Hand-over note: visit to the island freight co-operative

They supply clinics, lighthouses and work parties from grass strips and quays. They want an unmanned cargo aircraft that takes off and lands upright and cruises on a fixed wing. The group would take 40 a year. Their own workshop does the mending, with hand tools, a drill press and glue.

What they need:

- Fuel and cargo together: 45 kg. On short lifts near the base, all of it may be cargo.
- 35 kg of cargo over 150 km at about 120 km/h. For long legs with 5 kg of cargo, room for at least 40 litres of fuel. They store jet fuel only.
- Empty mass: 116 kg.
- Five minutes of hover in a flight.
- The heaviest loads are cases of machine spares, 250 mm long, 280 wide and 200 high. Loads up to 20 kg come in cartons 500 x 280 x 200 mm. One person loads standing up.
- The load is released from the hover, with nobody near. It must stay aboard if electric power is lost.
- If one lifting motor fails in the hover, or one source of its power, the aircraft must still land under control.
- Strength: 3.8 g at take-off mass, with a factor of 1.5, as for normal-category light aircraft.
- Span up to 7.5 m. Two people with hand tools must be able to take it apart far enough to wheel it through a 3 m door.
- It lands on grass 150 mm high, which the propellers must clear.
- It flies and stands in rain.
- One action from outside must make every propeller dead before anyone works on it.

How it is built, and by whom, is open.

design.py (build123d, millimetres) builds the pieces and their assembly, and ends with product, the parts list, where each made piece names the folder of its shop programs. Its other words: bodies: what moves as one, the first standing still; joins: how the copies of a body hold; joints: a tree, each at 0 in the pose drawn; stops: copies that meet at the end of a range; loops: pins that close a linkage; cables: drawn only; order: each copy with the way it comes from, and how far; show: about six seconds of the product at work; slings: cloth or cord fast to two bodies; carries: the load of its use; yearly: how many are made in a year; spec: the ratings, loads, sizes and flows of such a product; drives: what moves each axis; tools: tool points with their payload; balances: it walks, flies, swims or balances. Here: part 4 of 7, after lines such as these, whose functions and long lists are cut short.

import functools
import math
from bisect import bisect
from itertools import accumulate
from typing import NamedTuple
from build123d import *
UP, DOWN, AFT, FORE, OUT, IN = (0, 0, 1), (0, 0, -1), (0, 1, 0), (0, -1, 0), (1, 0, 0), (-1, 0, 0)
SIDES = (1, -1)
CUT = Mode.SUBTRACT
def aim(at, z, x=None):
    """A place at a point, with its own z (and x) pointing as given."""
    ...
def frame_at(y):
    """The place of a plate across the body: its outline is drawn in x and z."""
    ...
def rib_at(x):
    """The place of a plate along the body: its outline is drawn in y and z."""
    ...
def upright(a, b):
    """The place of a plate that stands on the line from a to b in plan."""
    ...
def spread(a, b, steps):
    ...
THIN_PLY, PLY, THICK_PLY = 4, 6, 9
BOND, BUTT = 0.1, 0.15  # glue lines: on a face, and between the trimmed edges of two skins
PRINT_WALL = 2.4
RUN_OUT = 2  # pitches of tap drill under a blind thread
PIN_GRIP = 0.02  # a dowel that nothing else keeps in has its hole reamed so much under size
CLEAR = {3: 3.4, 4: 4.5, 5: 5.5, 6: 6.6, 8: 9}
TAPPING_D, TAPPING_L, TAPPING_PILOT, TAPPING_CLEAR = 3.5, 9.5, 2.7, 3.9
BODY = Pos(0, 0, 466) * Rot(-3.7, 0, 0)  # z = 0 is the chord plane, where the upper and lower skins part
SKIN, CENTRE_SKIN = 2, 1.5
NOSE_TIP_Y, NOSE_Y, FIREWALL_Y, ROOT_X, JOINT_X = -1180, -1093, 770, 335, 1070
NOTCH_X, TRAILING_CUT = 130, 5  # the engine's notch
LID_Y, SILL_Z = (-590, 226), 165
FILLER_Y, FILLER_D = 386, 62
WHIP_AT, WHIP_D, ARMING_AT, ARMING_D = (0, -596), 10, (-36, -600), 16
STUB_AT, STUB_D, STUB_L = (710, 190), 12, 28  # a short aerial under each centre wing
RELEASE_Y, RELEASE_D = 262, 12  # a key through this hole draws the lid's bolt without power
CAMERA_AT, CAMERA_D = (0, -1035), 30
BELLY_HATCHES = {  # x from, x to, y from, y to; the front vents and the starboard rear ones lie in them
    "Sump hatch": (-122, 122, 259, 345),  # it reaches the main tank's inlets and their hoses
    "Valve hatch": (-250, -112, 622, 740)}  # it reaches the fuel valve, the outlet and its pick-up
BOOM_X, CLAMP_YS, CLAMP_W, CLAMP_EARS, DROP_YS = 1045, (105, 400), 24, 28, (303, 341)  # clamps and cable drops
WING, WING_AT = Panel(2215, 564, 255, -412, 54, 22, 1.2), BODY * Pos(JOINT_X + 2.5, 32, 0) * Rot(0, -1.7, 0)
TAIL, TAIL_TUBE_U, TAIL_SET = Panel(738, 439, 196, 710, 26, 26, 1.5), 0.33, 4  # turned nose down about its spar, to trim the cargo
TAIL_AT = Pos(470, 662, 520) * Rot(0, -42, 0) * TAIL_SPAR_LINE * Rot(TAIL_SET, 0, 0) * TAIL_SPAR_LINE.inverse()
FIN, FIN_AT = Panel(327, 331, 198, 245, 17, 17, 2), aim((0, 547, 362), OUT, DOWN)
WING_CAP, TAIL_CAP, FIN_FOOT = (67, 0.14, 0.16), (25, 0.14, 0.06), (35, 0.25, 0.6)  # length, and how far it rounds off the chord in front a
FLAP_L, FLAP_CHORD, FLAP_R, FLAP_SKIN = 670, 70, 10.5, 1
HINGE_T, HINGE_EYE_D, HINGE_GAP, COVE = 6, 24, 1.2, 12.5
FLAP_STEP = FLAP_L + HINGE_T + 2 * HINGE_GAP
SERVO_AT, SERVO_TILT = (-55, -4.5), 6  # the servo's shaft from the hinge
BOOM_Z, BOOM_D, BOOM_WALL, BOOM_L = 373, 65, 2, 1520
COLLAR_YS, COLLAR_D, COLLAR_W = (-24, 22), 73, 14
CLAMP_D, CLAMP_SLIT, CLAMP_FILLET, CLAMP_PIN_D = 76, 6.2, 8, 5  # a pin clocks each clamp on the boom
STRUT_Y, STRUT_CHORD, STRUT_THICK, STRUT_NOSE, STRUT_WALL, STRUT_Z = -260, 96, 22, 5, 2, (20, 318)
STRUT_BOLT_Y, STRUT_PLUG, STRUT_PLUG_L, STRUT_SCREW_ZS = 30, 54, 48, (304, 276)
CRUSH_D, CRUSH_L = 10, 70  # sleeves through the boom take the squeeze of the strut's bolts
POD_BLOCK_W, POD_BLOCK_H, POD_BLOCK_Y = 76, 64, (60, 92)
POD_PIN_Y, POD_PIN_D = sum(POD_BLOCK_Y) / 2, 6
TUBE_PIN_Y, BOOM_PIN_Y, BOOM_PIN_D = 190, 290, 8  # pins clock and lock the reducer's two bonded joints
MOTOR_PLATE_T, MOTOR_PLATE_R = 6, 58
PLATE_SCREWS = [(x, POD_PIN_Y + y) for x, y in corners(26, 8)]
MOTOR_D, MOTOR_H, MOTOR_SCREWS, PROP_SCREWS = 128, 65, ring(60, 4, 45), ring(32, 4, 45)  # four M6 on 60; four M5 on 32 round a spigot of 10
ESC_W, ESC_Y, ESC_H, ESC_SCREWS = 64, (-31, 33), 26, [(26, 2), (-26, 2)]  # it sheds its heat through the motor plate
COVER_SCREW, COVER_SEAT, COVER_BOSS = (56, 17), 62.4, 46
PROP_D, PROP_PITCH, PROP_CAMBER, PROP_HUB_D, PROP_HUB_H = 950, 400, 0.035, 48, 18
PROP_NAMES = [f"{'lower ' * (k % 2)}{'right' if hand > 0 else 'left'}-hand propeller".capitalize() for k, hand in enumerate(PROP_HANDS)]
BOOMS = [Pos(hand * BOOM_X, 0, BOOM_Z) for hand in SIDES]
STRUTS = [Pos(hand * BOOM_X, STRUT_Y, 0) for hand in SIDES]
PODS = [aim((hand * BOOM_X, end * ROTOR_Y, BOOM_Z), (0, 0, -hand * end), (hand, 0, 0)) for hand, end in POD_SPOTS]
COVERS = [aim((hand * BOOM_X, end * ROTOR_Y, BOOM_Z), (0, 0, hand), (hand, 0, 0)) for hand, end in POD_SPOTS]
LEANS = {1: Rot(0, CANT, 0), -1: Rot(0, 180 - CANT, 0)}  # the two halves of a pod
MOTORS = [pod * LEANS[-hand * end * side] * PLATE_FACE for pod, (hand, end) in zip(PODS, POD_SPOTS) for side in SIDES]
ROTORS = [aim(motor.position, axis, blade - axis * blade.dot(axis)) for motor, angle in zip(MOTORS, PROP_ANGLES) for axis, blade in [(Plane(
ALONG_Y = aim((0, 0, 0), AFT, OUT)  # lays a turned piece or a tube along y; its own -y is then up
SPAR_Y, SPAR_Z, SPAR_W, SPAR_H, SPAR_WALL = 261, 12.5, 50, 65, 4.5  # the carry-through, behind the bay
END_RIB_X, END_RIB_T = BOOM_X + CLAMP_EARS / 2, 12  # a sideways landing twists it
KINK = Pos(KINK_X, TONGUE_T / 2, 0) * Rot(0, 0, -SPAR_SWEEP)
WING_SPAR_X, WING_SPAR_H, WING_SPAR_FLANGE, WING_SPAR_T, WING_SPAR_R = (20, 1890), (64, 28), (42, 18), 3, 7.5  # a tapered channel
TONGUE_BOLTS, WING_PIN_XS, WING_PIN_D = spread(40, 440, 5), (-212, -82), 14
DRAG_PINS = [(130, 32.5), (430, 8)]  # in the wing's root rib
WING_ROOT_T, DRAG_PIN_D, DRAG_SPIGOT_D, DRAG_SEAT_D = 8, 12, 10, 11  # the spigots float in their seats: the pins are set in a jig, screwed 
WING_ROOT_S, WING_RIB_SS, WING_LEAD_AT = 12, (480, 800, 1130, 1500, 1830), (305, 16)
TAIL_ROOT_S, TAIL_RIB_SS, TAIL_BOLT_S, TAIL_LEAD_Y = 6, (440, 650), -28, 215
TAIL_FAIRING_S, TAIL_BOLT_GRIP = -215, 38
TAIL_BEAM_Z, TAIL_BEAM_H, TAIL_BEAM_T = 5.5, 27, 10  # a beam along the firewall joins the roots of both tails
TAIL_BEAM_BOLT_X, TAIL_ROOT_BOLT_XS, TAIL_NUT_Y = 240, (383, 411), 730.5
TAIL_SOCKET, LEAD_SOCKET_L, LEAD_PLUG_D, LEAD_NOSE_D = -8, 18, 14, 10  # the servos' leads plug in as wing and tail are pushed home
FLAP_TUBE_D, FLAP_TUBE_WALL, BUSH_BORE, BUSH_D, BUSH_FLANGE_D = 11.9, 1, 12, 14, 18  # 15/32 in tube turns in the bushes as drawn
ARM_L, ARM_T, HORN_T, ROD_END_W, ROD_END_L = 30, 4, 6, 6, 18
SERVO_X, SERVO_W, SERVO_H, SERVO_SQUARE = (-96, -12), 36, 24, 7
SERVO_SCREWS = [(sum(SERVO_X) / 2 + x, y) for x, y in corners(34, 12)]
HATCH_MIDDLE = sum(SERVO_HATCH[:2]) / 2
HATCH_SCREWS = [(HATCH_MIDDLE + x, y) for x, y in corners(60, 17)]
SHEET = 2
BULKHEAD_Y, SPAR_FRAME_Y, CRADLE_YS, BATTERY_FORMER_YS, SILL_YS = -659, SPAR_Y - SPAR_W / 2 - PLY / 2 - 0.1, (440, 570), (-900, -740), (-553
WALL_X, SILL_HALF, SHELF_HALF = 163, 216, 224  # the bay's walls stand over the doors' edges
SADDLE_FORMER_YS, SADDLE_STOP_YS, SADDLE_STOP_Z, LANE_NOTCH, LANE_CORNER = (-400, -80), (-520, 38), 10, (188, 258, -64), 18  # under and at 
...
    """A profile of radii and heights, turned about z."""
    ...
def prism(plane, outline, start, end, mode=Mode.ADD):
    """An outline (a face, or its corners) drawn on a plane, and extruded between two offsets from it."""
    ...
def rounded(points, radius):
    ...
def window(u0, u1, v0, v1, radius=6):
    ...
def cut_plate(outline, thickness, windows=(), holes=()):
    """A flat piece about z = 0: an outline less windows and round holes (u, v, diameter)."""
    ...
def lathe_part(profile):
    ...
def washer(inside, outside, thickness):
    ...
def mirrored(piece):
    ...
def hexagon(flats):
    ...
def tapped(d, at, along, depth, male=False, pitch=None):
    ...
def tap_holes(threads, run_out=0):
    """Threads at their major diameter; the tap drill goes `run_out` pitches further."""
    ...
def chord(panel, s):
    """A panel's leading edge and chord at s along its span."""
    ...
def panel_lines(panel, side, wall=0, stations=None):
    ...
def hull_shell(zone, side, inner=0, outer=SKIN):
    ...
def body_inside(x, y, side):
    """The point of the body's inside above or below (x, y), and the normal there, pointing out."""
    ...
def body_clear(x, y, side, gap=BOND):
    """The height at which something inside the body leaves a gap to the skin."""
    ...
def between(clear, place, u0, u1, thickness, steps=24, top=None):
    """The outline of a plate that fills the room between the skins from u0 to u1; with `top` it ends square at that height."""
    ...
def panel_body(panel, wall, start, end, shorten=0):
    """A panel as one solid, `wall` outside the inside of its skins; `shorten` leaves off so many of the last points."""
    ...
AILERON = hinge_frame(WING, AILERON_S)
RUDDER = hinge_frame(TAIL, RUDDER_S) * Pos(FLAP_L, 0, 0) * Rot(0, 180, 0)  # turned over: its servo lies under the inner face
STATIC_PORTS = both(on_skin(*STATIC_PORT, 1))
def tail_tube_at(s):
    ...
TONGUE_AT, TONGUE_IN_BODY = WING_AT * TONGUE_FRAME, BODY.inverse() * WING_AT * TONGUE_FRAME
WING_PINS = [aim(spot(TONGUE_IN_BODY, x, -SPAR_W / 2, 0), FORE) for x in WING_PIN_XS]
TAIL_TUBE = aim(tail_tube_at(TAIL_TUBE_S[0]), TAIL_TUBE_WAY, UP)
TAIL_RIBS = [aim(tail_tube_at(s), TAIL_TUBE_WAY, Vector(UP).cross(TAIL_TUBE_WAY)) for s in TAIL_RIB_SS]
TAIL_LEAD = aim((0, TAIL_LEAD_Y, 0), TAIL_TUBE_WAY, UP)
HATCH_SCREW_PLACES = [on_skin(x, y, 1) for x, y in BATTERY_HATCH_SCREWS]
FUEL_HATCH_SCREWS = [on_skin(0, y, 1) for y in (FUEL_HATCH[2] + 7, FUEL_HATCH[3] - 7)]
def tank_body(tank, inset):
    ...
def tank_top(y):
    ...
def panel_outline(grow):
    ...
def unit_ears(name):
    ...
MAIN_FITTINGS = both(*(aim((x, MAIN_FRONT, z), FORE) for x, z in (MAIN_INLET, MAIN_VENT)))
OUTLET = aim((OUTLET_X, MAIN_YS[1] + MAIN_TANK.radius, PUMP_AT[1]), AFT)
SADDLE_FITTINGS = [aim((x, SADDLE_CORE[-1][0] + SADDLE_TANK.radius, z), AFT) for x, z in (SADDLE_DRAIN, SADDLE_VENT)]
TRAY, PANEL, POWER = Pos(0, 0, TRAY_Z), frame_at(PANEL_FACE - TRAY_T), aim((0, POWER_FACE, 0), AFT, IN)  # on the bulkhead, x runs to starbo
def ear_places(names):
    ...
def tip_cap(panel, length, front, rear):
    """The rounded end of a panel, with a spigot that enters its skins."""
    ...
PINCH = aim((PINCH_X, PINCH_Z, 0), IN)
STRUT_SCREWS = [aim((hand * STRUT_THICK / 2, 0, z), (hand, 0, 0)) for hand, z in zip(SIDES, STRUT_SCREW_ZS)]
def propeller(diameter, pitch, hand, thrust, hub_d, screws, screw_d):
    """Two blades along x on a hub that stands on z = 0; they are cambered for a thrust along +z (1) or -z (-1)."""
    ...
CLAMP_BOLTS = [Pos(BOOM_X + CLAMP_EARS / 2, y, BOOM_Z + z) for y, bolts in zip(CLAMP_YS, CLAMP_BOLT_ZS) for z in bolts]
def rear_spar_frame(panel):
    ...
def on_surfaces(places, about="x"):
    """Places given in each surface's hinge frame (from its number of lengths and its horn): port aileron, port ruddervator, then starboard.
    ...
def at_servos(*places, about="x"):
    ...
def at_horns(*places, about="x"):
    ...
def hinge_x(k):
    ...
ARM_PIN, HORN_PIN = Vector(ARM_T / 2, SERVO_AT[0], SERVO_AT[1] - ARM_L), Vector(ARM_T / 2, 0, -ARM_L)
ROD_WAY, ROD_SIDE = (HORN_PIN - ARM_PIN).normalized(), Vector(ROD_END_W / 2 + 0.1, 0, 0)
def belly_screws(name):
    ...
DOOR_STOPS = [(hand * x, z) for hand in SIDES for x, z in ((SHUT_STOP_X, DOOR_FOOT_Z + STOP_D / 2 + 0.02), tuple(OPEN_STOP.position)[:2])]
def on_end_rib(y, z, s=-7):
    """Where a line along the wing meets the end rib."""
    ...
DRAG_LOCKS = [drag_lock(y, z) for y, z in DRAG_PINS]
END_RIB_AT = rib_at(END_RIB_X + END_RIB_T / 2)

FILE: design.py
def make_door_stiffener():
    start, end = (y + hand * (DOOR_ARM_T / 2 + BOND) for y, hand in zip(DOOR_ARM_YS, SIDES))
    with BuildSketch() as outline:
        add(between(body_clear, rib_at(STIFFENER_X), start, end, STIFFENER_T, 10, DOOR_FOOT_Z))
        add(window(start - DOOR_ARM_T, end + DOOR_ARM_T, *TENON_Z, 0))
    return cut_plate(outline.face(), STIFFENER_T, holes=[(y, CHOCK_HOLE_Z, CLEAR[5]) for y in CHOCK_HOLE_YS])


def make_cargo_chock():
    (front, rear), foot = CHOCK_HOLE_YS[-2:], CHOCK_HOLE_Z - 10
    outline = [(front - 10, foot), (CARGO_Y[0], foot), (CARGO_Y[0], DOOR_FOOT_Z + 50), (CARGO_Y[0] - 12, DOOR_FOOT_Z + 50), (front - 10, DOOR_FOOT_Z)]
    return cut_plate(rounded(outline, 3), CARGO_CHOCK_T, holes=[(y, CHOCK_HOLE_Z, CLEAR[5]) for y in (front, rear)])


DOOR_SHAFT_Y = (SILL_YS[0] - PLY / 2 - 1, SILL_YS[0] + PLY / 2 + 1.2, SILL_YS[1] - PLY / 2 - 1.2, DOOR_SERVO_Y + 7.8)  # end, shoulder, shoulder, end
DOOR_JOURNAL_D, DOOR_SOCKET = BUSH_BORE - 0.02, (DOOR_DRIVE_D + 0.1, 12)


def make_door_shaft():
    front, first, second, back = DOOR_SHAFT_Y
    with BuildPart() as part:
        r = DOOR_JOURNAL_D / 2
        turned([(0, front), (r - 0.5, front), (r, front + 0.5), (r, back - 0.5), (r - 0.5, back), (0, back)])
        prism(Plane.XY, hexagon(DOOR_HEX), first, second)
        bore(DOOR_SOCKET[0], (0, 0, back), DOWN, DOOR_SOCKET[1])
        bore(DOOR_PIN_D - PIN_GRIP, (0, 0, DOOR_PIN_Y), AFT)
    return part.part


def make_door_servo_output():
    with BuildPart() as part:
        peg(10, (SERVO_X[1] - 14, 0, 0), OUT, 18)
        peg(DOOR_DRIVE_D, (SERVO_X[1], 0, 0), OUT, 3.5 - SERVO_X[1])
        bore(DOOR_PIN_D + 0.1, (DOOR_SERVO_Y - DOOR_PIN_Y, 0, 0))
    return part.part


def make_fin():
    with BuildPart() as part:
        add(panel_body(FIN, FIN.skin, 0, FIN.span))
        hollow = [[p for side in SIDES for p in panel_lines(FIN, side, -0.2, [s])[0][2:last][::side]] for s, last in ((-1, 10), (FIN.span - 90, 10))]
        add(Solid.make_loft([Wire.make_polygon([Vector(p.X, chord(FIN, p.X)[0] + (p.Y - chord(FIN, p.X)[0]) * shrink, p.Z * depth) for p in points]) for points, shrink, depth in zip(hollow, (1, 0.55), (1, 0.75))], ruled=True), mode=CUT)
        prism(Plane.XY, FIN_SLOT, -FIN_CORE_T / 2 - 0.15, FIN_CORE_T / 2 + 0.15, CUT)
    return part.part


FIN_WAY = Vector(0, 0.32, -1).normalized()  # fin, foot and keel slide on along the core
FIN_SLOT = [tuple(spot(FIN_AT.inverse(), 0, y, z))[:2] for y, z in ((741, 364), (815, 364), (908, 12), (853, 12))]


def make_fin_foot():
    with BuildPart() as part:
        add(tip_cap(FIN, *FIN_FOOT))
        prism(Plane.XY, FIN_SLOT, -FIN_CORE_T / 2 - 0.15, FIN_CORE_T / 2 + 0.15, CUT)
    return part.part


def make_fin_core():
    horn = [tuple(spot(BODY, 0, FIREWALL_FACE + y, z))[1:] for y, z in FIN_HORN]
    return cut_plate(rounded(FIN_CORE + horn, 4), FIN_CORE_T, holes=[(*tuple(spot(BODY, 0, FIN_BOLT_Y, z))[1:], CLEAR[6]) for z in FIN_BOLTS])


def bent_angle(first, second, thickness, radius):
    """An L with its outer corner at the origin, and legs along x and y."""
    with BuildSketch() as sketch:
        add(window(0, 3 * first, 0, 3 * second, radius + thickness))
        add(window(thickness, 4 * first, thickness, 4 * second, radius), mode=CUT)
        add(window(-1, first, -1, second, 0), mode=Mode.INTERSECT)
    return sketch.face()


ANGLE_HOLES = (ANGLE_BOLT_X - FIN_CORE_T / 2, FIN_BOLT_Y - FIREWALL_FACE, (FIN_BOLTS[1] - FIN_BOLTS[0]) / 2)  # along each leg, and from the middle


def make_fin_angle():
    with BuildPart() as part:
        block(0, ANGLE_LEGS[0], 0, ANGLE_T, -ANGLE_H / 2, ANGLE_H / 2)
        block(0, ANGLE_T, 0, ANGLE_LEGS[1], -ANGLE_H / 2, ANGLE_H / 2)
        for hand in SIDES:
            bore(CLEAR[6], (ANGLE_HOLES[0], 0, hand * ANGLE_HOLES[2]), AFT, ANGLE_T)
            bore(CLEAR[6], (0, ANGLE_HOLES[1], hand * ANGLE_HOLES[2]), OUT, ANGLE_T)
    return part.part

def make_keel():
    belly = []
    for y in spread(KEEL[0][0] - 20, KEEL[-1][0] + 20, 10):
        line = [Vector(x, y, body_clear(x, min(y, FIREWALL_Y), -1, -SKIN - 0.4) + max(y - FIREWALL_Y, 0) * 0.08) for x in spread(-NOTCH_X, NOTCH_X, 10)]
        belly.append(Wire([spline(line), *Wire.make_polygon([line[-1], (NOTCH_X, y, 200), (-NOTCH_X, y, 200), line[0]], close=False).edges()]))
    outer, inner = ([(KEEL_AXIS - bottom - inset, y) for y, bottom in KEEL] for inset in (0, PRINT_WALL))
    with BuildPart() as part:
        add(Solid.revolve(Pos(0, 0, KEEL_AXIS) * Face(closed(outer, inner)), 180, Axis((0, 0, KEEL_AXIS), AFT)))
        for k, y in enumerate(KEEL_WEB_YS):
            with BuildSketch(Plane.XZ.offset(-y)):
                with Locations((0, KEEL_AXIS)):
                    Circle(KEEL_AXIS - curve(KEEL, y, 1) - PRINT_WALL / 2)
                add(window(-NOTCH_X, NOTCH_X, KEEL_AXIS - 1, 200, 0), mode=CUT)
                if k > 1:
                    Rectangle(2 * KEEL_WEB_X, 400, mode=CUT)
            extrude(amount=PRINT_WALL / 2, both=True)
        add(Solid.make_loft(belly), mode=CUT)
        add(BODY.inverse() * FIN_AT * panel_body(FIN, FIN.skin + KEEL_GAP, -10, 120), mode=CUT)
        block(-2 * KEEL_GAP, 2 * KEEL_GAP, KEEL[-2][0], KEEL[-1][0], -120, 0, CUT)  # the fin's slot runs out behind
    return part.part


FIREWALL_BOLTS, ANGLE_BOLTS = [(hand * x, z) for hand in SIDES for x, z in BEARER_BOLTS], [(hand * ANGLE_BOLT_X, z) for hand in SIDES for z in FIN_BOLTS]
BEAM_BOLTS, BEAM_FRONT = [(hand * TAIL_BEAM_BOLT_X, TAIL_BEAM_Z) for hand in SIDES], FIREWALL_FRONT - TAIL_BEAM_T
BOLTS = [  # the doors' front and rear ones, then the lid's
    *(BODY * aim((hand * DOOR_BOLT_X, y - end * PLY / 2, DOOR_HINGE[1]), (0, end, 0), OUT) for y, end in zip(SILL_YS, SIDES) for hand in SIDES),
    BODY * aim((0, SPAR_FRAME_Y + PLY / 2, LID_BOLT_Z), FORE, OUT)]
STRAP_SEATS = [  # on the deck, and on the bow
    *(BODY * Pos(hand * STRAP_X, STRAP_Y, DECK_Z + PLY) for hand in SIDES), *(BODY * aim((hand * STRAP_X, LID_BOW_YS[1] - PLY / 2, STRAP_Z), FORE) for hand in SIDES)]
COVER_SEATS = [BODY * Pos(x, y, SHELF_Z + PLY) for x, y in COVER_SCREWS]
TEE_SEATS = [*COVER_SEATS, *(BODY * aim((x, PANEL_FACE, z), FORE) for x, z in PANEL_SCREWS), *STRAP_SEATS]


ENGINE_AT = BODY * Pos(0, 0, CRANK_Z)
LUG_Z = BEARER_TOP + MOUNT_H - CRANK_Z
MOUNTS = [(hand * MOUNT_X, y) for hand in SIDES for y in MOUNT_YS]


def make_engine():
    """Two inverted cylinders in line, with the generator in front."""
    with BuildPart() as part:
        turned([(0, 790), (58, 790), (65, 797), (65, 828), (50, 832), (50, 1020), (30, 1045), (30, PUSHER_Y - 22), (15.05, PUSHER_Y - 22), (15.05, 1020), (0, 1020)], at=ALONG_Y)
        for y in CYLINDER_YS:
            peg(60, (0, y, 0), DOWN, 138)
            peg(20, (0, y, -138), DOWN, 16)  # spark plug
            for z in spread(-132, -60, 8):
                block(-44, 44, y - 42, y + 42, z, z + 3, radius=14)
        for x, y in MOUNTS:
            block(0, x + math.copysign(16, x), y - 16, y + 16, LUG_Z, LUG_Z + LUG_T, radius=8)
            bore(CLEAR[8], (x, y, 0))
        peg(44, (0, 870, 0), UP, AIRBOX[3])  # throttle body
        block(-32, 32, 940, 1010, 40, 72, radius=6)  # engine controller
    return part.part


def make_airbox():
    half, front, back, floor, top = AIRBOX
    with BuildPart() as part:
        block(-half, half, front, back, floor, top, radius=22)
        fillet(part.edges().group_by(Axis.Z)[-1], 10)
        for y in (845, 870, 895):
            peg(16, (0, y, top), UP, 10)
        bore(132, (0, front, 0), AFT, 18)  # clears the generator
    return part.part


def make_silencer():
    with BuildPart() as part:
        turned([(0, 832), (22, 832), (32, 842), (32, 1030), (22, 1040), (12, 1040), (12, 1070), (10, 1070), (10, 1030), (0, 1030)], at=Pos(92, 0, -132) * ALONG_Y)
        for y in CYLINDER_YS:
            peg(26, (44, y, -115), OUT, 40)
    return part.part


SHAFT_THREADS = [tapped(6, (x, y, 0), DOWN, 14) for x, y in PUSHER_SCREWS]


def make_crankshaft():
    with BuildPart() as part:
        turned([(0, 1020.2 - PUSHER_Y), (15, 1020.2 - PUSHER_Y), (15, -20), (31, -16), (31, 0), (5, 0), (5, 7), (4, 8), (0, 8)])
        tap_holes(SHAFT_THREADS)
    return part.part


def make_pusher():
    return propeller(PUSHER_D, PUSHER_PITCH, 1, -1, 62, PUSHER_SCREWS, 6)


@functools.cache
def make_port_engine_bearer():
    inner, low, top = BEARER_X - BEARER_T, BEARER_WEB[0][1], BEARER_TOP
    bend = BEARER_R + BEARER_T
    with BuildPart() as part:
        web = [(FIREWALL_FACE + bend, low), *BEARER_WEB, (BEARER_END, top - bend), (FIREWALL_FACE + bend, top - bend)]
        prism(Plane.YZ, web, inner, BEARER_X)
        prism(Plane((BEARER_X, FIREWALL_FACE, 0), x_dir=AFT, z_dir=UP), bent_angle(bend, BEARER_X - BEARER_FOOT, BEARER_T, BEARER_R), low, top - bend)
        prism(Plane((inner, 0, top), x_dir=OUT, z_dir=AFT), bent_angle(BEARER_FLANGE - inner, bend, BEARER_T, BEARER_R), BEARER_FLANGE_Y, BEARER_END)
        for x, z in BEARER_BOLTS:
            bore(CLEAR[6], (x, FIREWALL_FACE, z), AFT, BEARER_T)
        for y in MOUNT_YS:
            bore(CLEAR[8], (MOUNT_X, y, top), DOWN, BEARER_T)
    return part.part


def make_starboard_engine_bearer():
    return mirrored(make_port_engine_bearer())


MOUNT_THREADS = [tapped(8, (0, 0, 0), UP, 8), tapped(8, (0, 0, MOUNT_H), DOWN, 8)]


def make_engine_mount():
    with BuildPart() as part:
        turned([(0, 0), (MOUNT_D / 2, 0), (MOUNT_D / 2, 3), (12, MOUNT_H / 2), (MOUNT_D / 2, MOUNT_H - 3), (MOUNT_D / 2, MOUNT_H), (0, MOUNT_H)])
        tap_holes(MOUNT_THREADS)
    return part.part


MAIN_TANK_HOLES = [*((FITTING_D, place) for place in MAIN_FITTINGS), (OUTLET_D, OUTLET), (NECK_D, tank_top(FILLER_Y))]
SADDLE_TANK_HOLES = [(FITTING_D, place) for place in SADDLE_FITTINGS]


def tank(shape, holes):
    with BuildPart() as part:
        add(tank_body(shape, 0))
        add(tank_body(shape, shape.wall), mode=CUT)
        for diameter, place in holes:
            bore(diameter, spot(place, 0, 0, 2), way(place, DOWN), 9)
    return part.part


def make_main_tank():
    return tank(MAIN_TANK, MAIN_TANK_HOLES)


@functools.cache
def make_port_saddle_tank():
    return tank(SADDLE_TANK, SADDLE_TANK_HOLES)


def make_starboard_saddle_tank():
    return mirrored(make_port_saddle_tank())


def barb_profile(hose, start=0):
    """The outside of a hose's barb, from its root to its tip."""
    r = hose[0] / 2
    return [(r, start + 5), (r, start + 16), (1.15 * r, start + 16), (0.85 * r, start + FITTING_L)]


def tank_fitting(hose):
    way_r = 0.3 * hose[0]
    return lathe_part([(way_r, -3), (FITTING_D / 2, -3), (FITTING_D / 2, 0), (9, 0), (9, 4), *barb_profile(hose), (way_r, FITTING_L)])


def make_tank_fitting():
    return tank_fitting(FUEL_HOSE)


def make_vent_fitting():
    return tank_fitting(VENT_HOSE)


def push_in_fitting(hose, way_d, hole):
    """It has a barb at each end, and goes into the tank with its inner hose on it."""
    inner, flange = [(r, -z) for r, z in barb_profile(hose)[::-1]], hole / 2 + 5
    return lathe_part([(way_d / 2, -FITTING_L), *inner, (hole / 2, -5), (hole / 2, 0), (flange, 0), (flange, 4), *barb_profile(hose), (way_d / 2, FITTING_L)])


def make_fuel_outlet():
    return push_in_fitting(FUEL_HOSE, 5, OUTLET_D)


def make_saddle_vent():
    return push_in_fitting(VENT_HOSE, 2.4, FITTING_D)


VALVE_STEM = FIREWALL_FACE - BEAM_FRONT
VALVE_THREADS, PUMP_THREADS = [tapped(VALVE_STEM_D, (0, 0, 2 - VALVE_STEM), DOWN, 12, True, 1)], [tapped(VALVE_STEM_D, (0, 0, 0), UP, 12, pitch=1)]


VALVE_BARB = aim((VALVE_D / 2 - 4, 0, VALVE_BARB_Z), OUT)


def make_fuel_valve():
    """A spanner takes it by its hexagon; the barb swivels."""
    end = -VALVE_STEM - 10
    with BuildPart() as part:
        turned([(0, end), (VALVE_STEM_D / 2, end), (VALVE_STEM_D / 2, 0), (VALVE_D / 2 - 1, 0), (VALVE_D / 2 - 1, 12), (VALVE_D / 2, 12), (VALVE_D / 2, VALVE_L), (0, VALVE_L)])
        prism(Plane.XY, hexagon(27), 0, 10)
        turned([(0, 0), (FUEL_HOSE[0] / 2, 0), *barb_profile(FUEL_HOSE), (0, FITTING_L)], at=VALVE_BARB)
        bore(5, (0, 0, end), UP, VALVE_BARB_Z + 2.5 - end)
        bore(4.8, (0, 0, VALVE_BARB_Z), OUT, VALVE_D + FITTING_L)
    return part.part


def make_filler_well():
    """Bonded under the skin round the cap, it keeps spilt fuel and rain out of the body."""
    with BuildPart() as part:
        add(tank_top(FILLER_Y) * Pos(0, 0, GASKET_GAP) * washer(*FILLER_SEAL, 22))
        add(hull_shell(4, 1, -BOND, 14), mode=CUT)
    return part.part


def make_filler_seal():
    """Closed-cell nitrile foam, squeezed between the well and the tank."""
    return cut_plate(Face(Wire.make_circle(FILLER_SEAL[1] / 2)), GASKET_T, holes=[(0, 0, FILLER_SEAL[0])])


NECK_H = 10


def make_filler_neck():
    return lathe_part([(17, -3), (NECK_D / 2, -3), (NECK_D / 2, 0), (26, 0), (26, NECK_H), (17, NECK_H)])


def make_filler_cap():
    with BuildPart() as part:
        turned([(0, 0), (17, 0), (17, NECK_H), (FILLER_D / 2 - 1, NECK_H), (FILLER_D / 2 - 1, 17.5), (FILLER_D / 2 - 3, 19), (0, 19)])
        for hand in SIDES:
            block(hand * 4, hand * 18, -14, 14, 13, 20, CUT, radius=5)
    return part.part


def square_pad(thickness, radius):
    return cut_plate(window(-PAD_SIZE / 2, PAD_SIZE / 2, -PAD_SIZE / 2, PAD_SIZE / 2, radius), thickness)


def make_tank_pad():
    return square_pad(PAD_T, 8)


def make_end_pad():
    return square_pad(END_PAD_T, 8)


def make_tank_block():
    return square_pad(BLOCK_T, 3)


def make_tank_chock():
    return square_pad(THICK_PLY, 3)


PACK_THREADS = [tapped(8, (hand * TERMINAL_X, TERMINAL_Y, TERMINAL_TOP), DOWN, 12) for hand in SIDES]


def make_battery_pack():
    half = (PACK_X[1] - PACK_X[0]) / 2
    with BuildPart() as part:
        block(-half, half, *PACK_Y, *PACK_Z)
        fillet(part.edges(), PACK_R)
        for hand in SIDES:
            peg(TERMINAL_D, (hand * TERMINAL_X, TERMINAL_Y, PACK_Z[1]), UP, TERMINAL_TOP - PACK_Z[1])
        tap_holes(PACK_THREADS)
    return part.part


MINUS_POST_X, PLUS_POST_X = (sum(PACK_X) / 2 - hand * TERMINAL_X for hand in SIDES)
POST_XS, LUG_XS = [hand * x for hand in SIDES for x in (MINUS_POST_X, PLUS_POST_X)], (PLUS_POST_X, -PLUS_POST_X, MINUS_POST_X)
SLEEVE_D = TERMINAL_D + 1 + 2 * GUARD_WALL


def make_battery_link():
    """It joins the packs' minus posts."""
    end = MINUS_POST_X + BAR_W / 2
    return cut_plate(window(-end, end, -BAR_W / 2, BAR_W / 2, 3), LUG_T_PALM, holes=[(hand * MINUS_POST_X, 0, 8.4) for hand in SIDES])


def make_terminal_guard():
    """It stays on the tray while the lugs are undone, so that a key reaches neither the tray nor the next post."""
    half, deep = GUARD_HALF
    with BuildPart() as part:
        block(-half, half, -deep, deep, TRAY_Z, TRAY_Z + GUARD_WALL, radius=2)
        for hand in SIDES:
            block(hand * sum(PACK_X) / 2 - PRINT_WALL / 2, hand * sum(PACK_X) / 2 + PRINT_WALL / 2, -deep, deep, TRAY_Z, GUARD_TOP)
        for x in POST_XS:
            peg(SLEEVE_D, (x, 0, PACK_Z[1] + 1.5), UP, TERMINAL_TOP - PACK_Z[1] - 3)
            bore(TERMINAL_D + 1, (x, 0, 0))
    return part.part


def make_terminal_cover():
    half, (front, back), top = GUARD_HALF[0] + 0.3, (TERMINAL_Y - hand * (GUARD_HALF[1] + 0.3) for hand in SIDES), GUARD_TOP + 0.3
    hood = MAIN_LUG[0] / 2 + 1.5
    with BuildPart() as part:
        block(-half - GUARD_WALL, half + GUARD_WALL, front - GUARD_WALL, back + GUARD_WALL, TRAY_Z, top + GUARD_WALL, radius=3)
        for x in LUG_XS:
            block(x - hood - GUARD_WALL, x + hood + GUARD_WALL, back, HOOD_END, TERMINAL_TOP - 1, top + GUARD_WALL)
        for x, y in TERMINAL_EARS:
            block(x - 5, x + 5, y + math.copysign(5, y - TERMINAL_Y), TERMINAL_Y, TRAY_Z, TRAY_Z + EAR_T, radius=2)
            bore(CLEAR[3], (x, y, 0))
        block(-half, half, front, back, TRAY_Z, top, CUT, radius=2)
        for x in LUG_XS:
            block(x - hood, x + hood, TERMINAL_Y, HOOD_END, TRAY_Z, top, CUT)
        for y, xs in zip((front, back), TERMINAL_SLOTS):
            for x in xs:
                block(x - 3, x + 3, y - 2 * GUARD_WALL, y + 2 * GUARD_WALL, TRAY_Z, TERMINAL_TOP + 5, CUT)
    return part.part


def make_pod_fuse():
    half, side, (long, deep) = (FUSE_XS[1] - FUSE_XS[0]) / 2, FUSE_W / 2, FUSE_BODY
    with BuildPart() as part:
        block(-half - side, half + side, -side, side, 0, FUSE_BLADE_T, radius=3)
        block(-long / 2, long / 2, -side, side, (FUSE_BLADE_T - deep) / 2, (FUSE_BLADE_T + deep) / 2)
        for hand in SIDES:
            bore(STUD_HOLE, (hand * half, 0, 0))
    return part.part


FLOOR_HALF, FLOOR_Y = PACK_X[1] + 0.5 + SHEET, (PACK_Y[0] + FLOOR_R - 0.5, PACK_Y[1] - FLOOR_R + 0.5)


def make_battery_floor():
    bottom = PACK_Z[0] - SHEET
    with BuildPart() as part:
        with BuildSketch(Plane.XZ.offset(-FLOOR_Y[1])):
            add(window(-FLOOR_HALF, FLOOR_HALF, bottom, 100, FLOOR_R + SHEET))
            add(window(SHEET - FLOOR_HALF, FLOOR_HALF - SHEET, PACK_Z[0], 200, FLOOR_R), mode=CUT)
            add(window(-200, 200, bottom + FLOOR_SIDE, 300, 0), mode=CUT)
        extrude(amount=FLOOR_Y[1] - FLOOR_Y[0])
        bend = FLOOR_R + SHEET
        for y, end in zip(FLOOR_Y, SIDES):
            tab = Plane((0, y - end * bend, bottom), x_dir=(0, end, 0), z_dir=(end, 0, 0))
            for hand in SIDES:
                prism(tab, bent_angle(bend, FLOOR_SIDE, SHEET, FLOOR_R), *(hand * x for x in FLOOR_TABS))
        for y in BATTERY_POST_YS:
            bore(CLEAR[5], (0, y, 0))
    return part.part


POST_L, POST_D, POST_THREAD = PACK_Z[1] + FOAM_GAP - PACK_Z[0], 10, 12
POST_THREADS = [tapped(5, (0, 0, 0), UP, POST_THREAD), tapped(5, (0, 0, POST_L), DOWN, POST_THREAD)]


def make_battery_post():
    with BuildPart() as part:
        peg(POST_D, (0, 0, 0), UP, POST_L)
        tap_holes(POST_THREADS, RUN_OUT)
    return part.part


def make_battery_pad():
    return cut_plate(window(-46, 46, -36, 36, 6), FOAM_T)


TRAY_TAPS = [*(tuple(place.position)[:2] for place in ear_places(ON_TRAY)), *TERMINAL_EARS]


def make_nose_tray():
    """Its rear corners are cut back from the packs' plus leads."""
    half = [(98, PACK_Y[0] + 4), (118, -905), (118, -696), (74, -696), (74, PACK_Y[1] - 2)]
    outline = rounded([(hand * x, y) for hand in SIDES for x, y in half[::hand]], 6)
    holes = [*((x, y, 3) for x, y in TRAY_TAPS), *((0, y, CLEAR[5]) for y in BATTERY_POST_YS), *((x, TERMINAL_Y, SLEEVE_D + 0.4) for x in POST_XS)]
    return cut_plate(outline, TRAY_T, [window(-8, 8, -690, -660, 4)], holes)


BAR_FACE = BAR_POST_H + FUSE_BLADE_T  # the plus bar lies on the fuses' blades and on the contactor
CONTACTOR_THREADS = [tapped(8, (0, side * CONTACTOR_STUD, BAR_FACE), DOWN, 12) for side in SIDES]


def make_unit(name):
    length, width, high = UNITS[name]
    with BuildPart() as part:
        block(-length / 2, length / 2, -width / 2, width / 2, 0, high, radius=4)
        block(-length / 2 - 11, length / 2 + 11, -6, 6, 0, EAR_T, radius=3)
        for x in unit_ears(name):
            bore({"Fuel pump": TAPPING_CLEAR, "Contactor": CLEAR[4]}.get(name, CLEAR[3]), (x, 0, 0))
        if name in ("Converter", "Vision computer", "Charger"):  # cooling fins
            for y in spread(10 - width / 2, width / 2 - 10, 5):
                block(-length, length, y - 2, y + 2, high - 6, high, CUT)
        if name == "Contactor":  # its two M8 terminals
            for side in SIDES:
                peg(18, (0, side * CONTACTOR_STUD, high), UP, BAR_FACE - high)
        tap_holes({"Contactor": CONTACTOR_THREADS, "Fuel pump": PUMP_THREADS}.get(name, []))
    return part.part


def make_satellite_aerial():
    with BuildPart() as part:
        block(-AERIAL_W / 2, AERIAL_W / 2, -AERIAL_W / 2, AERIAL_W / 2, 0, AERIAL_H, radius=6)
    return part.part


BOARD = PANEL * Pos(*BOARD_AT, BOARD_LIFT)
PANEL_TAPS = [*((place.position.X, place.position.Z) for place in ear_places(ON_PANEL)), *PANEL_EARS]


def make_equipment_panel():
    holes = [(x, z, CLEAR[4]) for x, z in PANEL_SCREWS] + [(x, z, 3) for x, z in PANEL_TAPS] + [(BOARD_AT[0] + x, BOARD_AT[1] + z, 4.2) for x, z in BOARD_SCREWS]
    return cut_plate(panel_outline(0), TRAY_T, holes=holes)


def electrics_cover(limits, ears, screw_d, notches):
    """A box that is open at z = 0, with ears for its screws, and notches in both ends (from, to, deep) for the leads."""
    x0, x1, y0, y1, deep = limits
    with BuildPart() as part:
        block(x0, x1, y0, y1, 0, deep, radius=4)
        for x, y in ears:
            wall_x, wall_y = min(max(x, x0), x1), min(max(y, y0), y1)
            block(min(x, wall_x) - 6, max(x, wall_x) + 6, min(y, wall_y) - 6, max(y, wall_y) + 6, 0, COVER_EAR_T, radius=2)
            bore(CLEAR[screw_d], (x, y, 0))
        block(x0 + COVER_WALL, x1 - COVER_WALL, y0 + COVER_WALL, y1 - COVER_WALL, 0, deep - COVER_WALL, CUT, radius=2)
        for low, high, reach_in in notches:
            for hand in SIDES:
                block(hand * (x1 - 2 * COVER_WALL), hand * (x1 + 1), low, high, 0, reach_in, CUT)
    return part.part


def make_avionics_cover():
    with BuildPart() as part:
        add(electrics_cover(PANEL_COVER, PANEL_EARS, 3, [(PANEL_ROW - 22, PANEL_ROW + 22, PANEL_COVER[-1] - 4)]))
        for x in spread(72, 128, 7):  # over the charger's fan
            block(x - 2, x + 2, PANEL_ROW - 30, PANEL_ROW + 30, PANEL_COVER[-1] - 3, PANEL_COVER[-1], CUT)
    return part.part


def make_power_cover():
    (_, end, _, _, deep), half = POWER_COVER, LEAD_NOTCH_W / 2
    with BuildPart() as part:
        add(electrics_cover(POWER_COVER, POWER_EARS, 4, [(z - half, z + half, deep - 6) for z in (*RETURN_WAY_ZS, *FUSE_ZS)]))
        for rows in (RETURN_WAY_ZS, sorted(FUSE_ZS)):
            for low, high in zip(rows, rows[1:]):
                for hand in SIDES:
                    block(hand * end, hand * (end + NOTCH_RIB), low + half, high - half, 0, deep)
    return part.part


INSULATOR_THREADS = [tapped(6, (0, 0, 0), UP, 14), tapped(6, (0, 0, BAR_POST_H), DOWN, 14)]


def make_insulator():
    with BuildPart() as part:
        prism(Plane.XY, hexagon(BAR_POST_AF), 0, BAR_POST_H)
        tap_holes(INSULATOR_THREADS)
    return part.part


def make_bus_bar():
    """Minus: the packs' lug under its middle, and four motors' lugs at each end."""
    (_, low), (end, high) = RETURN_STUDS
    holes = [*((hand * x, z, STUD_HOLE) for hand in SIDES for x, z in ((BAR_POST_X, MINUS_Z), *RETURN_STUDS)), (-MINUS_INLET_X, MINUS_Z, 8.4)]
    return cut_plate(window(-end - BAR_EDGE, end + BAR_EDGE, low - BAR_EDGE, high + BAR_EDGE, 3), BAR_T, holes=holes)


def make_plus_bar():
    """It joins both contactors, and has a leg down each side's four fuses."""
    half, (x, z), outer, foot = BAR_W / 2 + 2, (CONTACTOR_AT[0], CONTACTOR_AT[1] - CONTACTOR_STUD), FUSE_XS[0] + BAR_EDGE, FUSE_ZS[-1] - BAR_EDGE
    edge = [(outer - BAR_W, z - half), (outer - BAR_W, foot), (outer, foot), (outer, z + half)]
    holes = [(hand * u, v, d) for hand in SIDES for u, v, d in ((x, z, 8.4), *((FUSE_XS[0], row, STUD_HOLE) for row in FUSE_ZS))]
    return cut_plate(rounded([(hand * u, v) for hand in SIDES for u, v in edge[::hand]], 3), BAR_T, holes=holes)


def lug(barrel, length, palm, neck, hole):
    """Its barrel starts `neck` from the stud."""
    with BuildPart() as part:
        block(-palm / 2 - 1, neck + 2, -palm / 2, palm / 2, 0, LUG_T_PALM, radius=4)
        peg(barrel, (neck, 0, barrel / 2), OUT, length - neck)
        bore(hole, (0, 0, 0))
    return part.part


def make_cable_lug():
    return lug(*POD_LUG, FUSE_W, 11, STUD_HOLE)


def make_battery_lug():
    return lug(*MAIN_LUG, 18, 16, 8.4)


ANGLE_LUG_L = 32


def make_angle_lug():
    reach_out = INLET_X - CONTACTOR_AT[0]
    with BuildPart() as part:
        block(-11, reach_out + 11, -11, 11, 0, BAR_T, radius=4)
        peg(MAIN_LUG[0], (reach_out, 0, 0), DOWN, ANGLE_LUG_L)
        bore(8.4, (0, 0, 0))
    return part.part


def make_hub_board():
    with BuildPart() as part:
        block(-BOARD_SIZE[0] / 2, BOARD_SIZE[0] / 2, -BOARD_SIZE[1] / 2, BOARD_SIZE[1] / 2, 0, BOARD_T)
        for x, y in BOARD_SCREWS:
            bore(3.2, (x, y, 0))
    return part.part


def make_standoff():
    return lathe_part([(1.5, 0), (2.1, 0), (2.1, TRAY_T + BOARD_LIFT), (1.5, TRAY_T + BOARD_LIFT)])


def plug_spigot(y, gap, mode=Mode.ADD):
    """Two cut corners key it."""
    wide, high = (size / 2 - 2 + gap for size in BOOM_PLUG[1:])
    outline = [(-wide, -high), (wide, -high), (wide, high - 4), (wide - 4, high), (4 - wide, high), (-wide, high - 4)]
    prism(Plane.YZ, [(y + u, BOOM_PLUG_Z + v) for u, v in outline], JUNCTION_X[1] - PLUG_SPIGOT - gap, JUNCTION_X[1], mode)


def plug_barb(y, gap, mode=Mode.ADD):
    x, z, half = JUNCTION_X[1] - PLUG_BARB_AT + gap, BOOM_PLUG_Z - BOOM_PLUG[2] / 2 + 2, 3 + gap
    prism(Plane.XZ, [(x, z), (x, z - PLUG_BARB - gap), (x - 1, z - PLUG_BARB - gap), (x - 4, z)], -y - half, -y + half, mode)


def make_boom_connector():
    half = JUNCTION_Y - SPAR_Y - SPAR_W / 2 - BOND
    with BuildPart() as part:
        block(*JUNCTION_X, -half, half, *JUNCTION_Z, radius=3)
        for y in BOOM_PLUG_YS:
            plug_spigot(y - JUNCTION_Y, 0.02, CUT)
            plug_barb(y - JUNCTION_Y, 0.02, CUT)
    return part.part


def make_boom_plug():
    long, wide, high = BOOM_PLUG
    with BuildPart() as part:
        prism(Plane.YZ, window(-wide / 2, wide / 2, BOOM_PLUG_Z - high / 2, BOOM_PLUG_Z + high / 2, 3), JUNCTION_X[1], JUNCTION_X[1] + long)
        plug_spigot(0, 0)
        plug_barb(0, 0)
        tongue = BOOM_PLUG_Z - high / 2 + 2 + PLUG_LATCH_T
        block(0, JUNCTION_X[1], -wide, wide, tongue, tongue + 2 * PLUG_BARB, CUT)
    return part.part


def make_flush_socket(diameter):
    """A switch or socket for a panel hole, with its bezel on z = 0."""
    return lathe_part([(0, -24), (diameter / 2, -24), (diameter / 2, 0), (diameter / 2 + 3, 0), (diameter / 2 + 2, 2), (diameter / 4, 2), (diameter / 4, -4), (0, -4)])


def make_release_plug():
    return lathe_part([(0, -5), (RELEASE_D / 2, -5), (RELEASE_D / 2, 0), (RELEASE_D / 2 + 2, 0), (RELEASE_D / 2 + 1, 1), (0, 1.5)])


def make_whip_aerial():
    return lathe_part([(0, -14), (WHIP_D / 2, -14), (WHIP_D / 2, 0), (11, 0), (11, 22), (7, 28), (6, 60), (4.5, 180), (2, WHIP_L), (0, WHIP_L)])


def make_stub_aerial():
    r = STUB_D / 2
    return lathe_part([(0, -10), (WHIP_D / 2, -10), (WHIP_D / 2, 0), (r + 2, 0), (r + 2, 2), (r, 4), (r - 0.5, STUB_L - 2), (r - 2.5, STUB_L), (0, STUB_L)])


def make_arming_plug():
    return lathe_part([(0, -20), (ARMING_D / 2, -20), (ARMING_D / 2, 0), (12, 0), (12, 3), (9, 4), (9, 14), (0, 15)])


def make_camera():
    with BuildPart() as part:
        peg(CAMERA_D, (0, 0, -5), UP, 12)
        block(-24, 24, -22, 22, 6, 34, radius=4)
        for x, diameter in ((-6, 13), (8, 8)):
            bore(diameter, (x, 0, -5), UP, 1.5)
    return part.part


def under_belly(at, skin=SKIN):
    """The place of a fitting whose flange lies on the skin."""
    return aim((*at, body_clear(*at, -1, -skin) - BOND), body_inside(*at, -1)[1])


def on_bulkhead(x, z, off, along=AFT, toward=OUT):
    """A place `off` behind the bulkhead."""
    return BODY * aim((x, POWER_FACE + off, z), along, toward)


FITTINGS = [BODY * place for place in MAIN_FITTINGS + both(*SADDLE_FITTINGS)]  # for fuel and for air by turns
STOP_SEATS = [BODY * aim((x, y + end * PLY / 2, z), (0, end, 0)) for y, end in zip(SILL_YS, SIDES) for x, z in DOOR_STOPS]

CHOCK_SEATS = both(*(BODY * aim((STIFFENER_X + STIFFENER_T / 2, y, CHOCK_HOLE_Z), OUT) for y in CHOCK_HOLE_YS[-2:]))
DRAG_SEATS = both(*(WING_AT * aim((WING_ROOT_S, y, z), IN, way(WING_AT.inverse() * BODY * lock, UP).project_to_plane(Plane.YZ)) for (y, z), (lock, _) in zip(DRAG_PINS, DRAG_LOCKS)))
LONGERON_SEATS = both(*(BODY * aim((WALL_X + THIN_PLY / 2, y, z), OUT) for y, z in LONGERON_BOLTS))
TANK_CHOCK_SEATS = both(BODY * aim((CHOCK_X, SPAR_Y + SPAR_W / 2, SPAR_Z), AFT, OUT))
ANCHOR_SEATS = both(*(BODY * aim((WALL_X - THIN_PLY / 2, y, CARGO_STRAP_Z), IN) for y in CARGO_STRAP_YS))
MOUNT_SEATS = [*(BODY * aim((x, y, BEARER_TOP - BEARER_T), DOWN) for x, y in MOUNTS), *(ENGINE_AT * Pos(x, y, LUG_Z + LUG_T) for x, y in MOUNTS)]
MINUS_STUDS = [(hand * x, z) for hand in SIDES for x, z in RETURN_STUDS]
WASHER_T, LARGE_WASHER = 1.6, (5.3, 15, 1.2)

# Where every copy stands. Port copies come first.
PLACES = {
    **{name: [BODY] for name in ("Front upper skin", "Rear upper skin", "Lower skin", "Lid", "Port door", "Starboard door")},
    **{f"{hand} {part} skin": [BODY] for hand in ("Port", "Starboard") for part in ("shoulder", "upper centre", "lower centre")},
    **{f"{hand} centre core": [BODY] for hand in ("Port", "Starboard")},
    **{f"Port {name}": [WING_AT] for name in ("upper wing skin", "lower wing skin", "wing tip", "wing foam")},
    **{f"Starboard {name}": [across(WING_AT)] for name in ("upper wing skin", "lower wing skin", "wing tip", "wing foam")},
    **{f"Port {name}": [TAIL_AT] for name in ("inner tail skin", "outer tail skin")},
    **{f"Starboard {name}": [across(TAIL_AT)] for name in ("inner tail skin", "outer tail skin")},
    "Tail tip": both(TAIL_AT, about="z"),
    "Boom": [boom * Pos(0, -BOOM_L / 2, 0) * ALONG_Y for boom in BOOMS],
    "Boom collar": [boom * Pos(0, y - COLLAR_W / 2, 0) * ALONG_Y for boom in BOOMS for y in COLLAR_YS],
    **{name: both(BOOMS[0] * frame_at(y), about="z") for name, y in zip(("Front boom clamp", "Boom clamp"), CLAMP_YS)},
    "Clamp pin": both(*(BOOMS[0] * aim((CLAMP_D / 2, y, 0), IN) for y in CLAMP_YS)),
    "Pinch screw": both(*(BOOMS[0] * frame_at(y) * PINCH for y in CLAMP_YS)),
    "Clamp bolt": both(*(bolt * rib_at(END_RIB_T) for bolt in CLAMP_BOLTS)),
    "Pylon": [Pos(hand * BOOM_X, 0, 0) for hand in SIDES],
    "Boom grommet": [boom * Pos(0, y, BOOM_D / 2) for boom in BOOMS for y in DROP_YS],
    **{name: STRUTS for name in ("Strut", "Strut socket", "Strut foot", "Blade aerial")},
    "Strut bolt": [strut * aim((0, hand * STRUT_BOLT_Y, STRUT_Z[1]), DOWN) for strut in STRUTS for hand in SIDES],
    "Crush sleeve": [strut * Pos(0, hand * STRUT_BOLT_Y, BOOM_Z - CRUSH_L / 2) for strut in STRUTS for hand in SIDES],
    "Strut screw": [strut * place for strut in STRUTS for place in STRUT_SCREWS],
    "Reducer": [pod * ALONG_Y for pod in PODS],
    "Boom pin": [pod * aim((-40, BOOM_PIN_Y, 0), OUT) for pod in PODS],
    "Tube pin": [pod * Pos(0, TUBE_PIN_Y, -27.5) for pod in PODS],
    "Pod tube": [pod * Pos(0, POD_BLOCK_Y[0], 0) * ALONG_Y for pod in PODS],
    "Pod block": PODS,
    "Pod pin": [pod * Pos(0, POD_PIN_Y, -30) for pod in PODS],
    "Motor plate": MOTORS,
    "Plate screw": [motor * Pos(x, y, 0) for motor in MOTORS for x, y in PLATE_SCREWS],
    "Lift stator": MOTORS,
    "Lift rotor": ROTORS,
    "Motor screw": [motor * aim((x, y, -MOTOR_PLATE_T), DOWN) for motor in MOTORS for x, y in MOTOR_SCREWS],
    "Motor controller": [motor * aim((0, 0, -MOTOR_PLATE_T), DOWN, IN) for motor in MOTORS],
    "Controller screw": [motor * aim((x, y, -MOTOR_PLATE_T - 4.5), DOWN) for motor in MOTORS for x, y in ESC_SCREWS],
    **{name: [rotor * Pos(0, 0, MOTOR_H) for rotor, its in zip(ROTORS, PROP_NAMES) if its == name] for name in PROP_NAMES},
    "Propeller screw": [rotor * Pos(x, y, MOTOR_H + PROP_HUB_H) for rotor in ROTORS for x, y in PROP_SCREWS],
    **{name: COVERS[::2] for name in ("Front pod nose", "Front pod tail")},
    **{name: COVERS[1::2] for name in ("Rear pod nose", "Rear pod tail")},
    "Cover bolt": [pod * aim((hand * COVER_BOSS, POD_PIN_Y, 0), (hand, 0, 0)) for pod in PODS for hand in SIDES],
    "Cover screw": [cover * lean * aim((hand * COVER_SEAT, *COVER_SCREW), (hand, 0, 0)) for cover in COVERS for lean in LEANS.values() for hand in SIDES],
    "Wing tongue": both(TONGUE_AT, about="z"),
    "Wing spar": both(TONGUE_AT * KINK, about="z"),
    "Tongue bolt": both(*(TONGUE_AT * KINK * aim((x, WING_SPAR_T, 0), AFT) for x in TONGUE_BOLTS)),
    "Wing pin": both(*(BODY * pin for pin in WING_PINS)),
    "Wing root rib": both(WING_AT * rib_at(WING_ROOT_S), about="z"),
    "Drag pin": [seat * Pos(0, 0, WING_ROOT_T / 2) for seat in DRAG_SEATS],
    "Drag washer": [seat * aim((0, 0, -WING_ROOT_T / 2), DOWN) for seat in DRAG_SEATS],
    "Drag screw": [seat * aim((0, 0, -WING_ROOT_T / 2 - WASHER_T), DOWN) for seat in DRAG_SEATS],
    "Drag lock screw": both(*(BODY * lock for lock, _ in DRAG_LOCKS)),
    "Wing plug": both(WING_AT * aim((0, *WING_LEAD_AT), OUT)),
    **{f"Wing rib {k + 1}": both(WING_AT * rib_at(s), about="z") for k, s in enumerate(WING_RIB_SS)},
    "Wing rear spar": both(WING_AT * rear_spar_frame(WING), about="z"),
    "Tail spar": both(TAIL_AT * TAIL_TUBE, about="y"),
    "Tail root rib": both(TAIL_AT * rib_at(TAIL_ROOT_S), about="z"),
    **{f"Tail rib {k + 1}": both(TAIL_AT * place, about="z") for k, place in enumerate(TAIL_RIBS)},
    "Tail rear spar": both(TAIL_AT * rear_spar_frame(TAIL), about="z"),
    "Port tail root": [TAIL_AT],
    "Starboard tail root": [across(TAIL_AT)],
    **{name: both(TAIL_AT * TAIL_LEAD * Pos(0, 0, TAIL_SOCKET)) for name in ("Tail socket", "Tail plug")},
    "Tail beam": [BODY * frame_at(FIREWALL_FRONT - TAIL_BEAM_T / 2)],
    "Beam bolt": [BODY * aim((x, FIREWALL_FACE, z), AFT) for x, z in BEAM_BOLTS],
    "Angle bolt": [BODY * aim((x, FIREWALL_FACE + ANGLE_T, z), AFT) for x, z in ANGLE_BOLTS],
    "Beam nut": [BODY * aim((x, BEAM_FRONT, z), FORE) for x, z in BEAM_BOLTS + ANGLE_BOLTS],
    "Tail root bolt": both(*(BODY * aim((x, FIREWALL_FRONT, TAIL_BEAM_Z), AFT) for x in TAIL_ROOT_BOLT_XS)),
    "Tail root nut": both(*(BODY * aim((x, TAIL_NUT_Y, TAIL_BEAM_Z), FORE, UP) for x in TAIL_ROOT_BOLT_XS)),
    "Lead grommet": both(BODY * aim((TAIL_LEAD_X, FIREWALL_FACE, TAIL_BEAM_Z), AFT)),
    "Tail bolt": both(TAIL_AT * aim(tail_tube_at(TAIL_BOLT_S) + Vector(0, 0, TAIL_BOLT_GRIP / 2), UP)),
    "Tail nut": both(TAIL_AT * aim(tail_tube_at(TAIL_BOLT_S) - Vector(0, 0, TAIL_BOLT_GRIP / 2), DOWN, OUT)),
    "Flap skin": on_surfaces(lambda lengths, _: [Pos(k * FLAP_STEP + FLAP_L / 2, 0, 0) * Rot(0, over, 0) for k in range(lengths) for over in (0, 180)]),
    "Flap rib": on_surfaces(lambda lengths, horn: map(rib_at, sorted([horn, *(k * FLAP_STEP + x for k in range(lengths) for x in spread(PLY / 2, FLAP_L - PLY / 2, 2))])), "z"),
    "Aileron tube": both(WING_AT * AILERON * rib_at(-HINGE_GAP - HINGE_T)),
    "Ruddervator tube": both(TAIL_AT * RUDDER * rib_at(-HINGE_GAP - HINGE_T)),
    "Hinge bracket": on_surfaces(lambda lengths, _: [Pos(hinge_x(k), 0, 0) for k in range(lengths + 1)]),
    "Hinge bush": on_surfaces(lambda lengths, _: [aim((hinge_x(k) + hand * HINGE_T / 2, 0, 0), (hand, 0, 0)) for k in range(lengths + 1) for hand in [1 if k < lengths else -1]]),
    "Horn": at_horns(Pos((ARM_T - HORN_T) / 2, 0, 0)),
    "Horn insert": at_horns(aim(HORN_PIN, OUT)),
    "Servo frame": at_servos(Pos(HATCH_MIDDLE, 0, 0)),
    "Servo hatch": at_servos(Pos(0, 0, -(SERVO_H + SHEET) / 2), about="z"),
    "Servo hatch screw": at_servos(*(aim((x, y, -SERVO_H / 2 - SHEET), DOWN) for x, y in HATCH_SCREWS)),
    "Servo screw": at_servos(*(aim((x, y, -SERVO_H / 2 - SHEET), DOWN) for x, y in SERVO_SCREWS)),
    "Servo case": at_servos(Location(), about="y"),
    "Servo output": at_horns(Pos(0, *SERVO_AT), about="y"),
    "Servo arm": at_horns(Pos(0, *SERVO_AT) * rib_at(0), about="z"),
    "Arm washer": at_horns(aim((ARM_T / 2, *SERVO_AT), OUT)),
    "Arm screw": at_horns(aim((ARM_T / 2 + 0.8, *SERVO_AT), OUT)),
    "Rod end": at_horns(aim(ARM_PIN + ROD_SIDE, ROD_WAY, OUT), aim(HORN_PIN + ROD_SIDE, -ROD_WAY, OUT)),
    "Rod nut": at_horns(*(aim(pin + ROD_SIDE + along * ROD_END_L, along, along.cross(Vector(OUT))) for pin, along in ((ARM_PIN, ROD_WAY), (HORN_PIN, -ROD_WAY))), about="y"),
    "Pushrod": at_horns(aim((ARM_PIN + HORN_PIN) / 2 + ROD_SIDE + ROD_WAY * 17.5, ROD_WAY)),
    "Rod pin": at_horns(aim(ARM_PIN, OUT), aim(HORN_PIN, OUT)),
    **{name: [BODY] for name in ("Nose cap", "Battery hatch", "Front hatch seat", "Rear hatch seat", "Carry-through", "Port root hatch", "Starboard root hatch", "Lid yoke", "Lid bracket", "Keel")},
    **{name: [BODY] for name in ("Front lid strip", "Rear lid strip", "Port hatch strip", "Starboard hatch strip")},
    "Pitot": [BODY * aim((0, NOSE_TIP_Y, PITOT_Z), FORE)],
    "Static port": [BODY * place for place in STATIC_PORTS],
    "Nose frame": [BODY * frame_at(NOSE_Y + PLY / 2)],
    "Nose screw": [BODY * aim((x, NOSE_Y + PLY, z), AFT) for x, z in NOSE_SCREWS],
    "Hatch screw": [BODY * place for place in HATCH_SCREW_PLACES],
    **{name: [BODY] for name in ("Fuel hatch", "Fuel hatch seat", "Filler well")},
    "Fuel hatch screw": [BODY * place for place in FUEL_HATCH_SCREWS],
    **{piece: [BODY] for name in BELLY_HATCHES for piece in (name, f"{name} seat")},
    "Belly hatch screw": [BODY * place for name in BELLY_HATCHES for place in belly_screws(name)],
    "Release plug": [BODY * Pos(0, RELEASE_Y, body_clear(0, RELEASE_Y, 1, -SKIN) + 0.1)],
    "Bulkhead": [BODY * frame_at(BULKHEAD_Y)],
    **{f"Battery former {k + 1}": [BODY * frame_at(y)] for k, y in enumerate(BATTERY_FORMER_YS)},
    "Front sill": [BODY * frame_at(SILL_YS[0])],
    "Rear sill": [BODY * frame_at(SILL_YS[1])],
    "Bay shelf": [BODY * Pos(0, 0, SHELF_Z + PLY / 2)],
    "Shelf cover": [BODY * Pos(0, 0, SHELF_Z + PLY + THIN_PLY / 2)],
    "Shelf screw": [seat * Pos(0, 0, THIN_PLY) for seat in COVER_SEATS],
    "Tee nut": [seat * aim((0, 0, -PLY), DOWN) for seat in TEE_SEATS],
    "Spar frame": [BODY * frame_at(SPAR_FRAME_Y)],
    **{f"Tank cradle {k + 1}": [BODY * frame_at(y)] for k, y in enumerate(CRADLE_YS)},
    "Firewall": [BODY * frame_at(FIREWALL_FACE - SHIELD_T - THICK_PLY / 2)],
    "Fire shield": [BODY * frame_at(FIREWALL_FACE - SHIELD_T / 2)],
    "Bay wall": both(BODY * rib_at(WALL_X), about="z"),
    "Longeron": both(BODY * rib_at(LONGERON_X), about="z"),
    "Longeron washer": LONGERON_SEATS,
    "Longeron bolt": [seat * Pos(0, 0, LARGE_WASHER[2]) for seat in LONGERON_SEATS],
    "Longeron nut": [seat * aim((0, 0, -THIN_PLY - LONGERON_T), DOWN) for seat in LONGERON_SEATS],
    "Cargo strap": [BODY * Pos(0, y, 0) for y in CARGO_STRAP_YS],
    "Strap anchor": [seat * aim((0, 0, -THIN_PLY), DOWN) for seat in ANCHOR_SEATS],
    "Anchor washer": [seat * Pos(0, 0, STRAP_T) for seat in ANCHOR_SEATS],
    "Anchor screw": [seat * Pos(0, 0, STRAP_T + LARGE_WASHER[2]) for seat in ANCHOR_SEATS],
    **{f"Saddle former {k + 1}": both(BODY * frame_at(y), about="z") for k, y in enumerate(SADDLE_FORMER_YS)},
    **{f"Saddle stop {k + 1}": both(BODY * frame_at(y), about="z") for k, y in enumerate(SADDLE_STOP_YS)},
    "Root rib": both(BODY * rib_at(ROOT_X), about="z"),
    "Centre rear spar": both(BODY * upright(*CENTRE_REAR_SPAR), about="z"),
    **{f"{name} rib {k + 1}": both(BODY * rib_at(x), about="z") for name in ("Nose", "Mid") for k, x in enumerate(NOSE_RIB_XS)},
    "Tail bearer rib": both(BODY * rib_at(TAIL_RIB_X), about="z"),
    "Stern rib": both(BODY * rib_at(STERN_RIB_X), about="z"),
    "Spar sleeve": both(BODY * Pos(0, SPAR_Y, 0), about="y"),
    "End rib": both(BODY * END_RIB_AT, about="z"),
    "Wing socket": both(BODY * aim((END_RIB_X + END_RIB_T, *on_end_rib(*WING_LEAD_AT)), OUT)),
    "Firewall grommet": [BODY * aim((ENGINE_LEADS_X, FIREWALL_FACE, ENGINE_LEADS_Z), AFT)],
    "Root hatch screw": both(*(BODY * aim((x, SPAR_Y, ROOT_HATCH_SEAT), DOWN) for x in ROOT_HATCH_SCREWS)),
    "Side deck": both(BODY * Pos(0, 0, DECK_Z + PLY / 2), about="z"),
    "Lid gasket": both(BODY * Pos(0, 0, DECK_Z + PLY + GASKET_T / 2), about="z"),
    "Lid strap": both(BODY * Pos(STRAP_X, 0, 0)),
    "Strap washer": [seat * Pos(0, 0, STRAP_T) for seat in STRAP_SEATS],
    "Strap screw": [seat * Pos(0, 0, STRAP_T + 1) for seat in STRAP_SEATS],
    "Lid rail": both(BODY * Pos(0, 0, SILL_Z + PLY / 2), about="z"),
    **{f"Lid bow {k + 1}": [BODY * frame_at(y)] for k, y in enumerate(LID_BOW_YS)},
    **{name: both(BODY * aim((NECK_X[1] + 0.5, *LID_HINGE), OUT, AFT)) for name in ("Torque hinge case", "Torque hinge shaft")},
    **{name: BOLTS for name in ("Bolt case", "Bolt pin")},
    "Bolt screw": [bolt * Pos(hand * BOLT_SCREW_X, 0, PLY) for bolt in BOLTS for hand in SIDES],
    **{f"Door arm {k + 1}": both(BODY * frame_at(y), about="z") for k, y in enumerate(DOOR_ARM_YS)},
    "Door stiffener": both(BODY * rib_at(STIFFENER_X), about="z"),
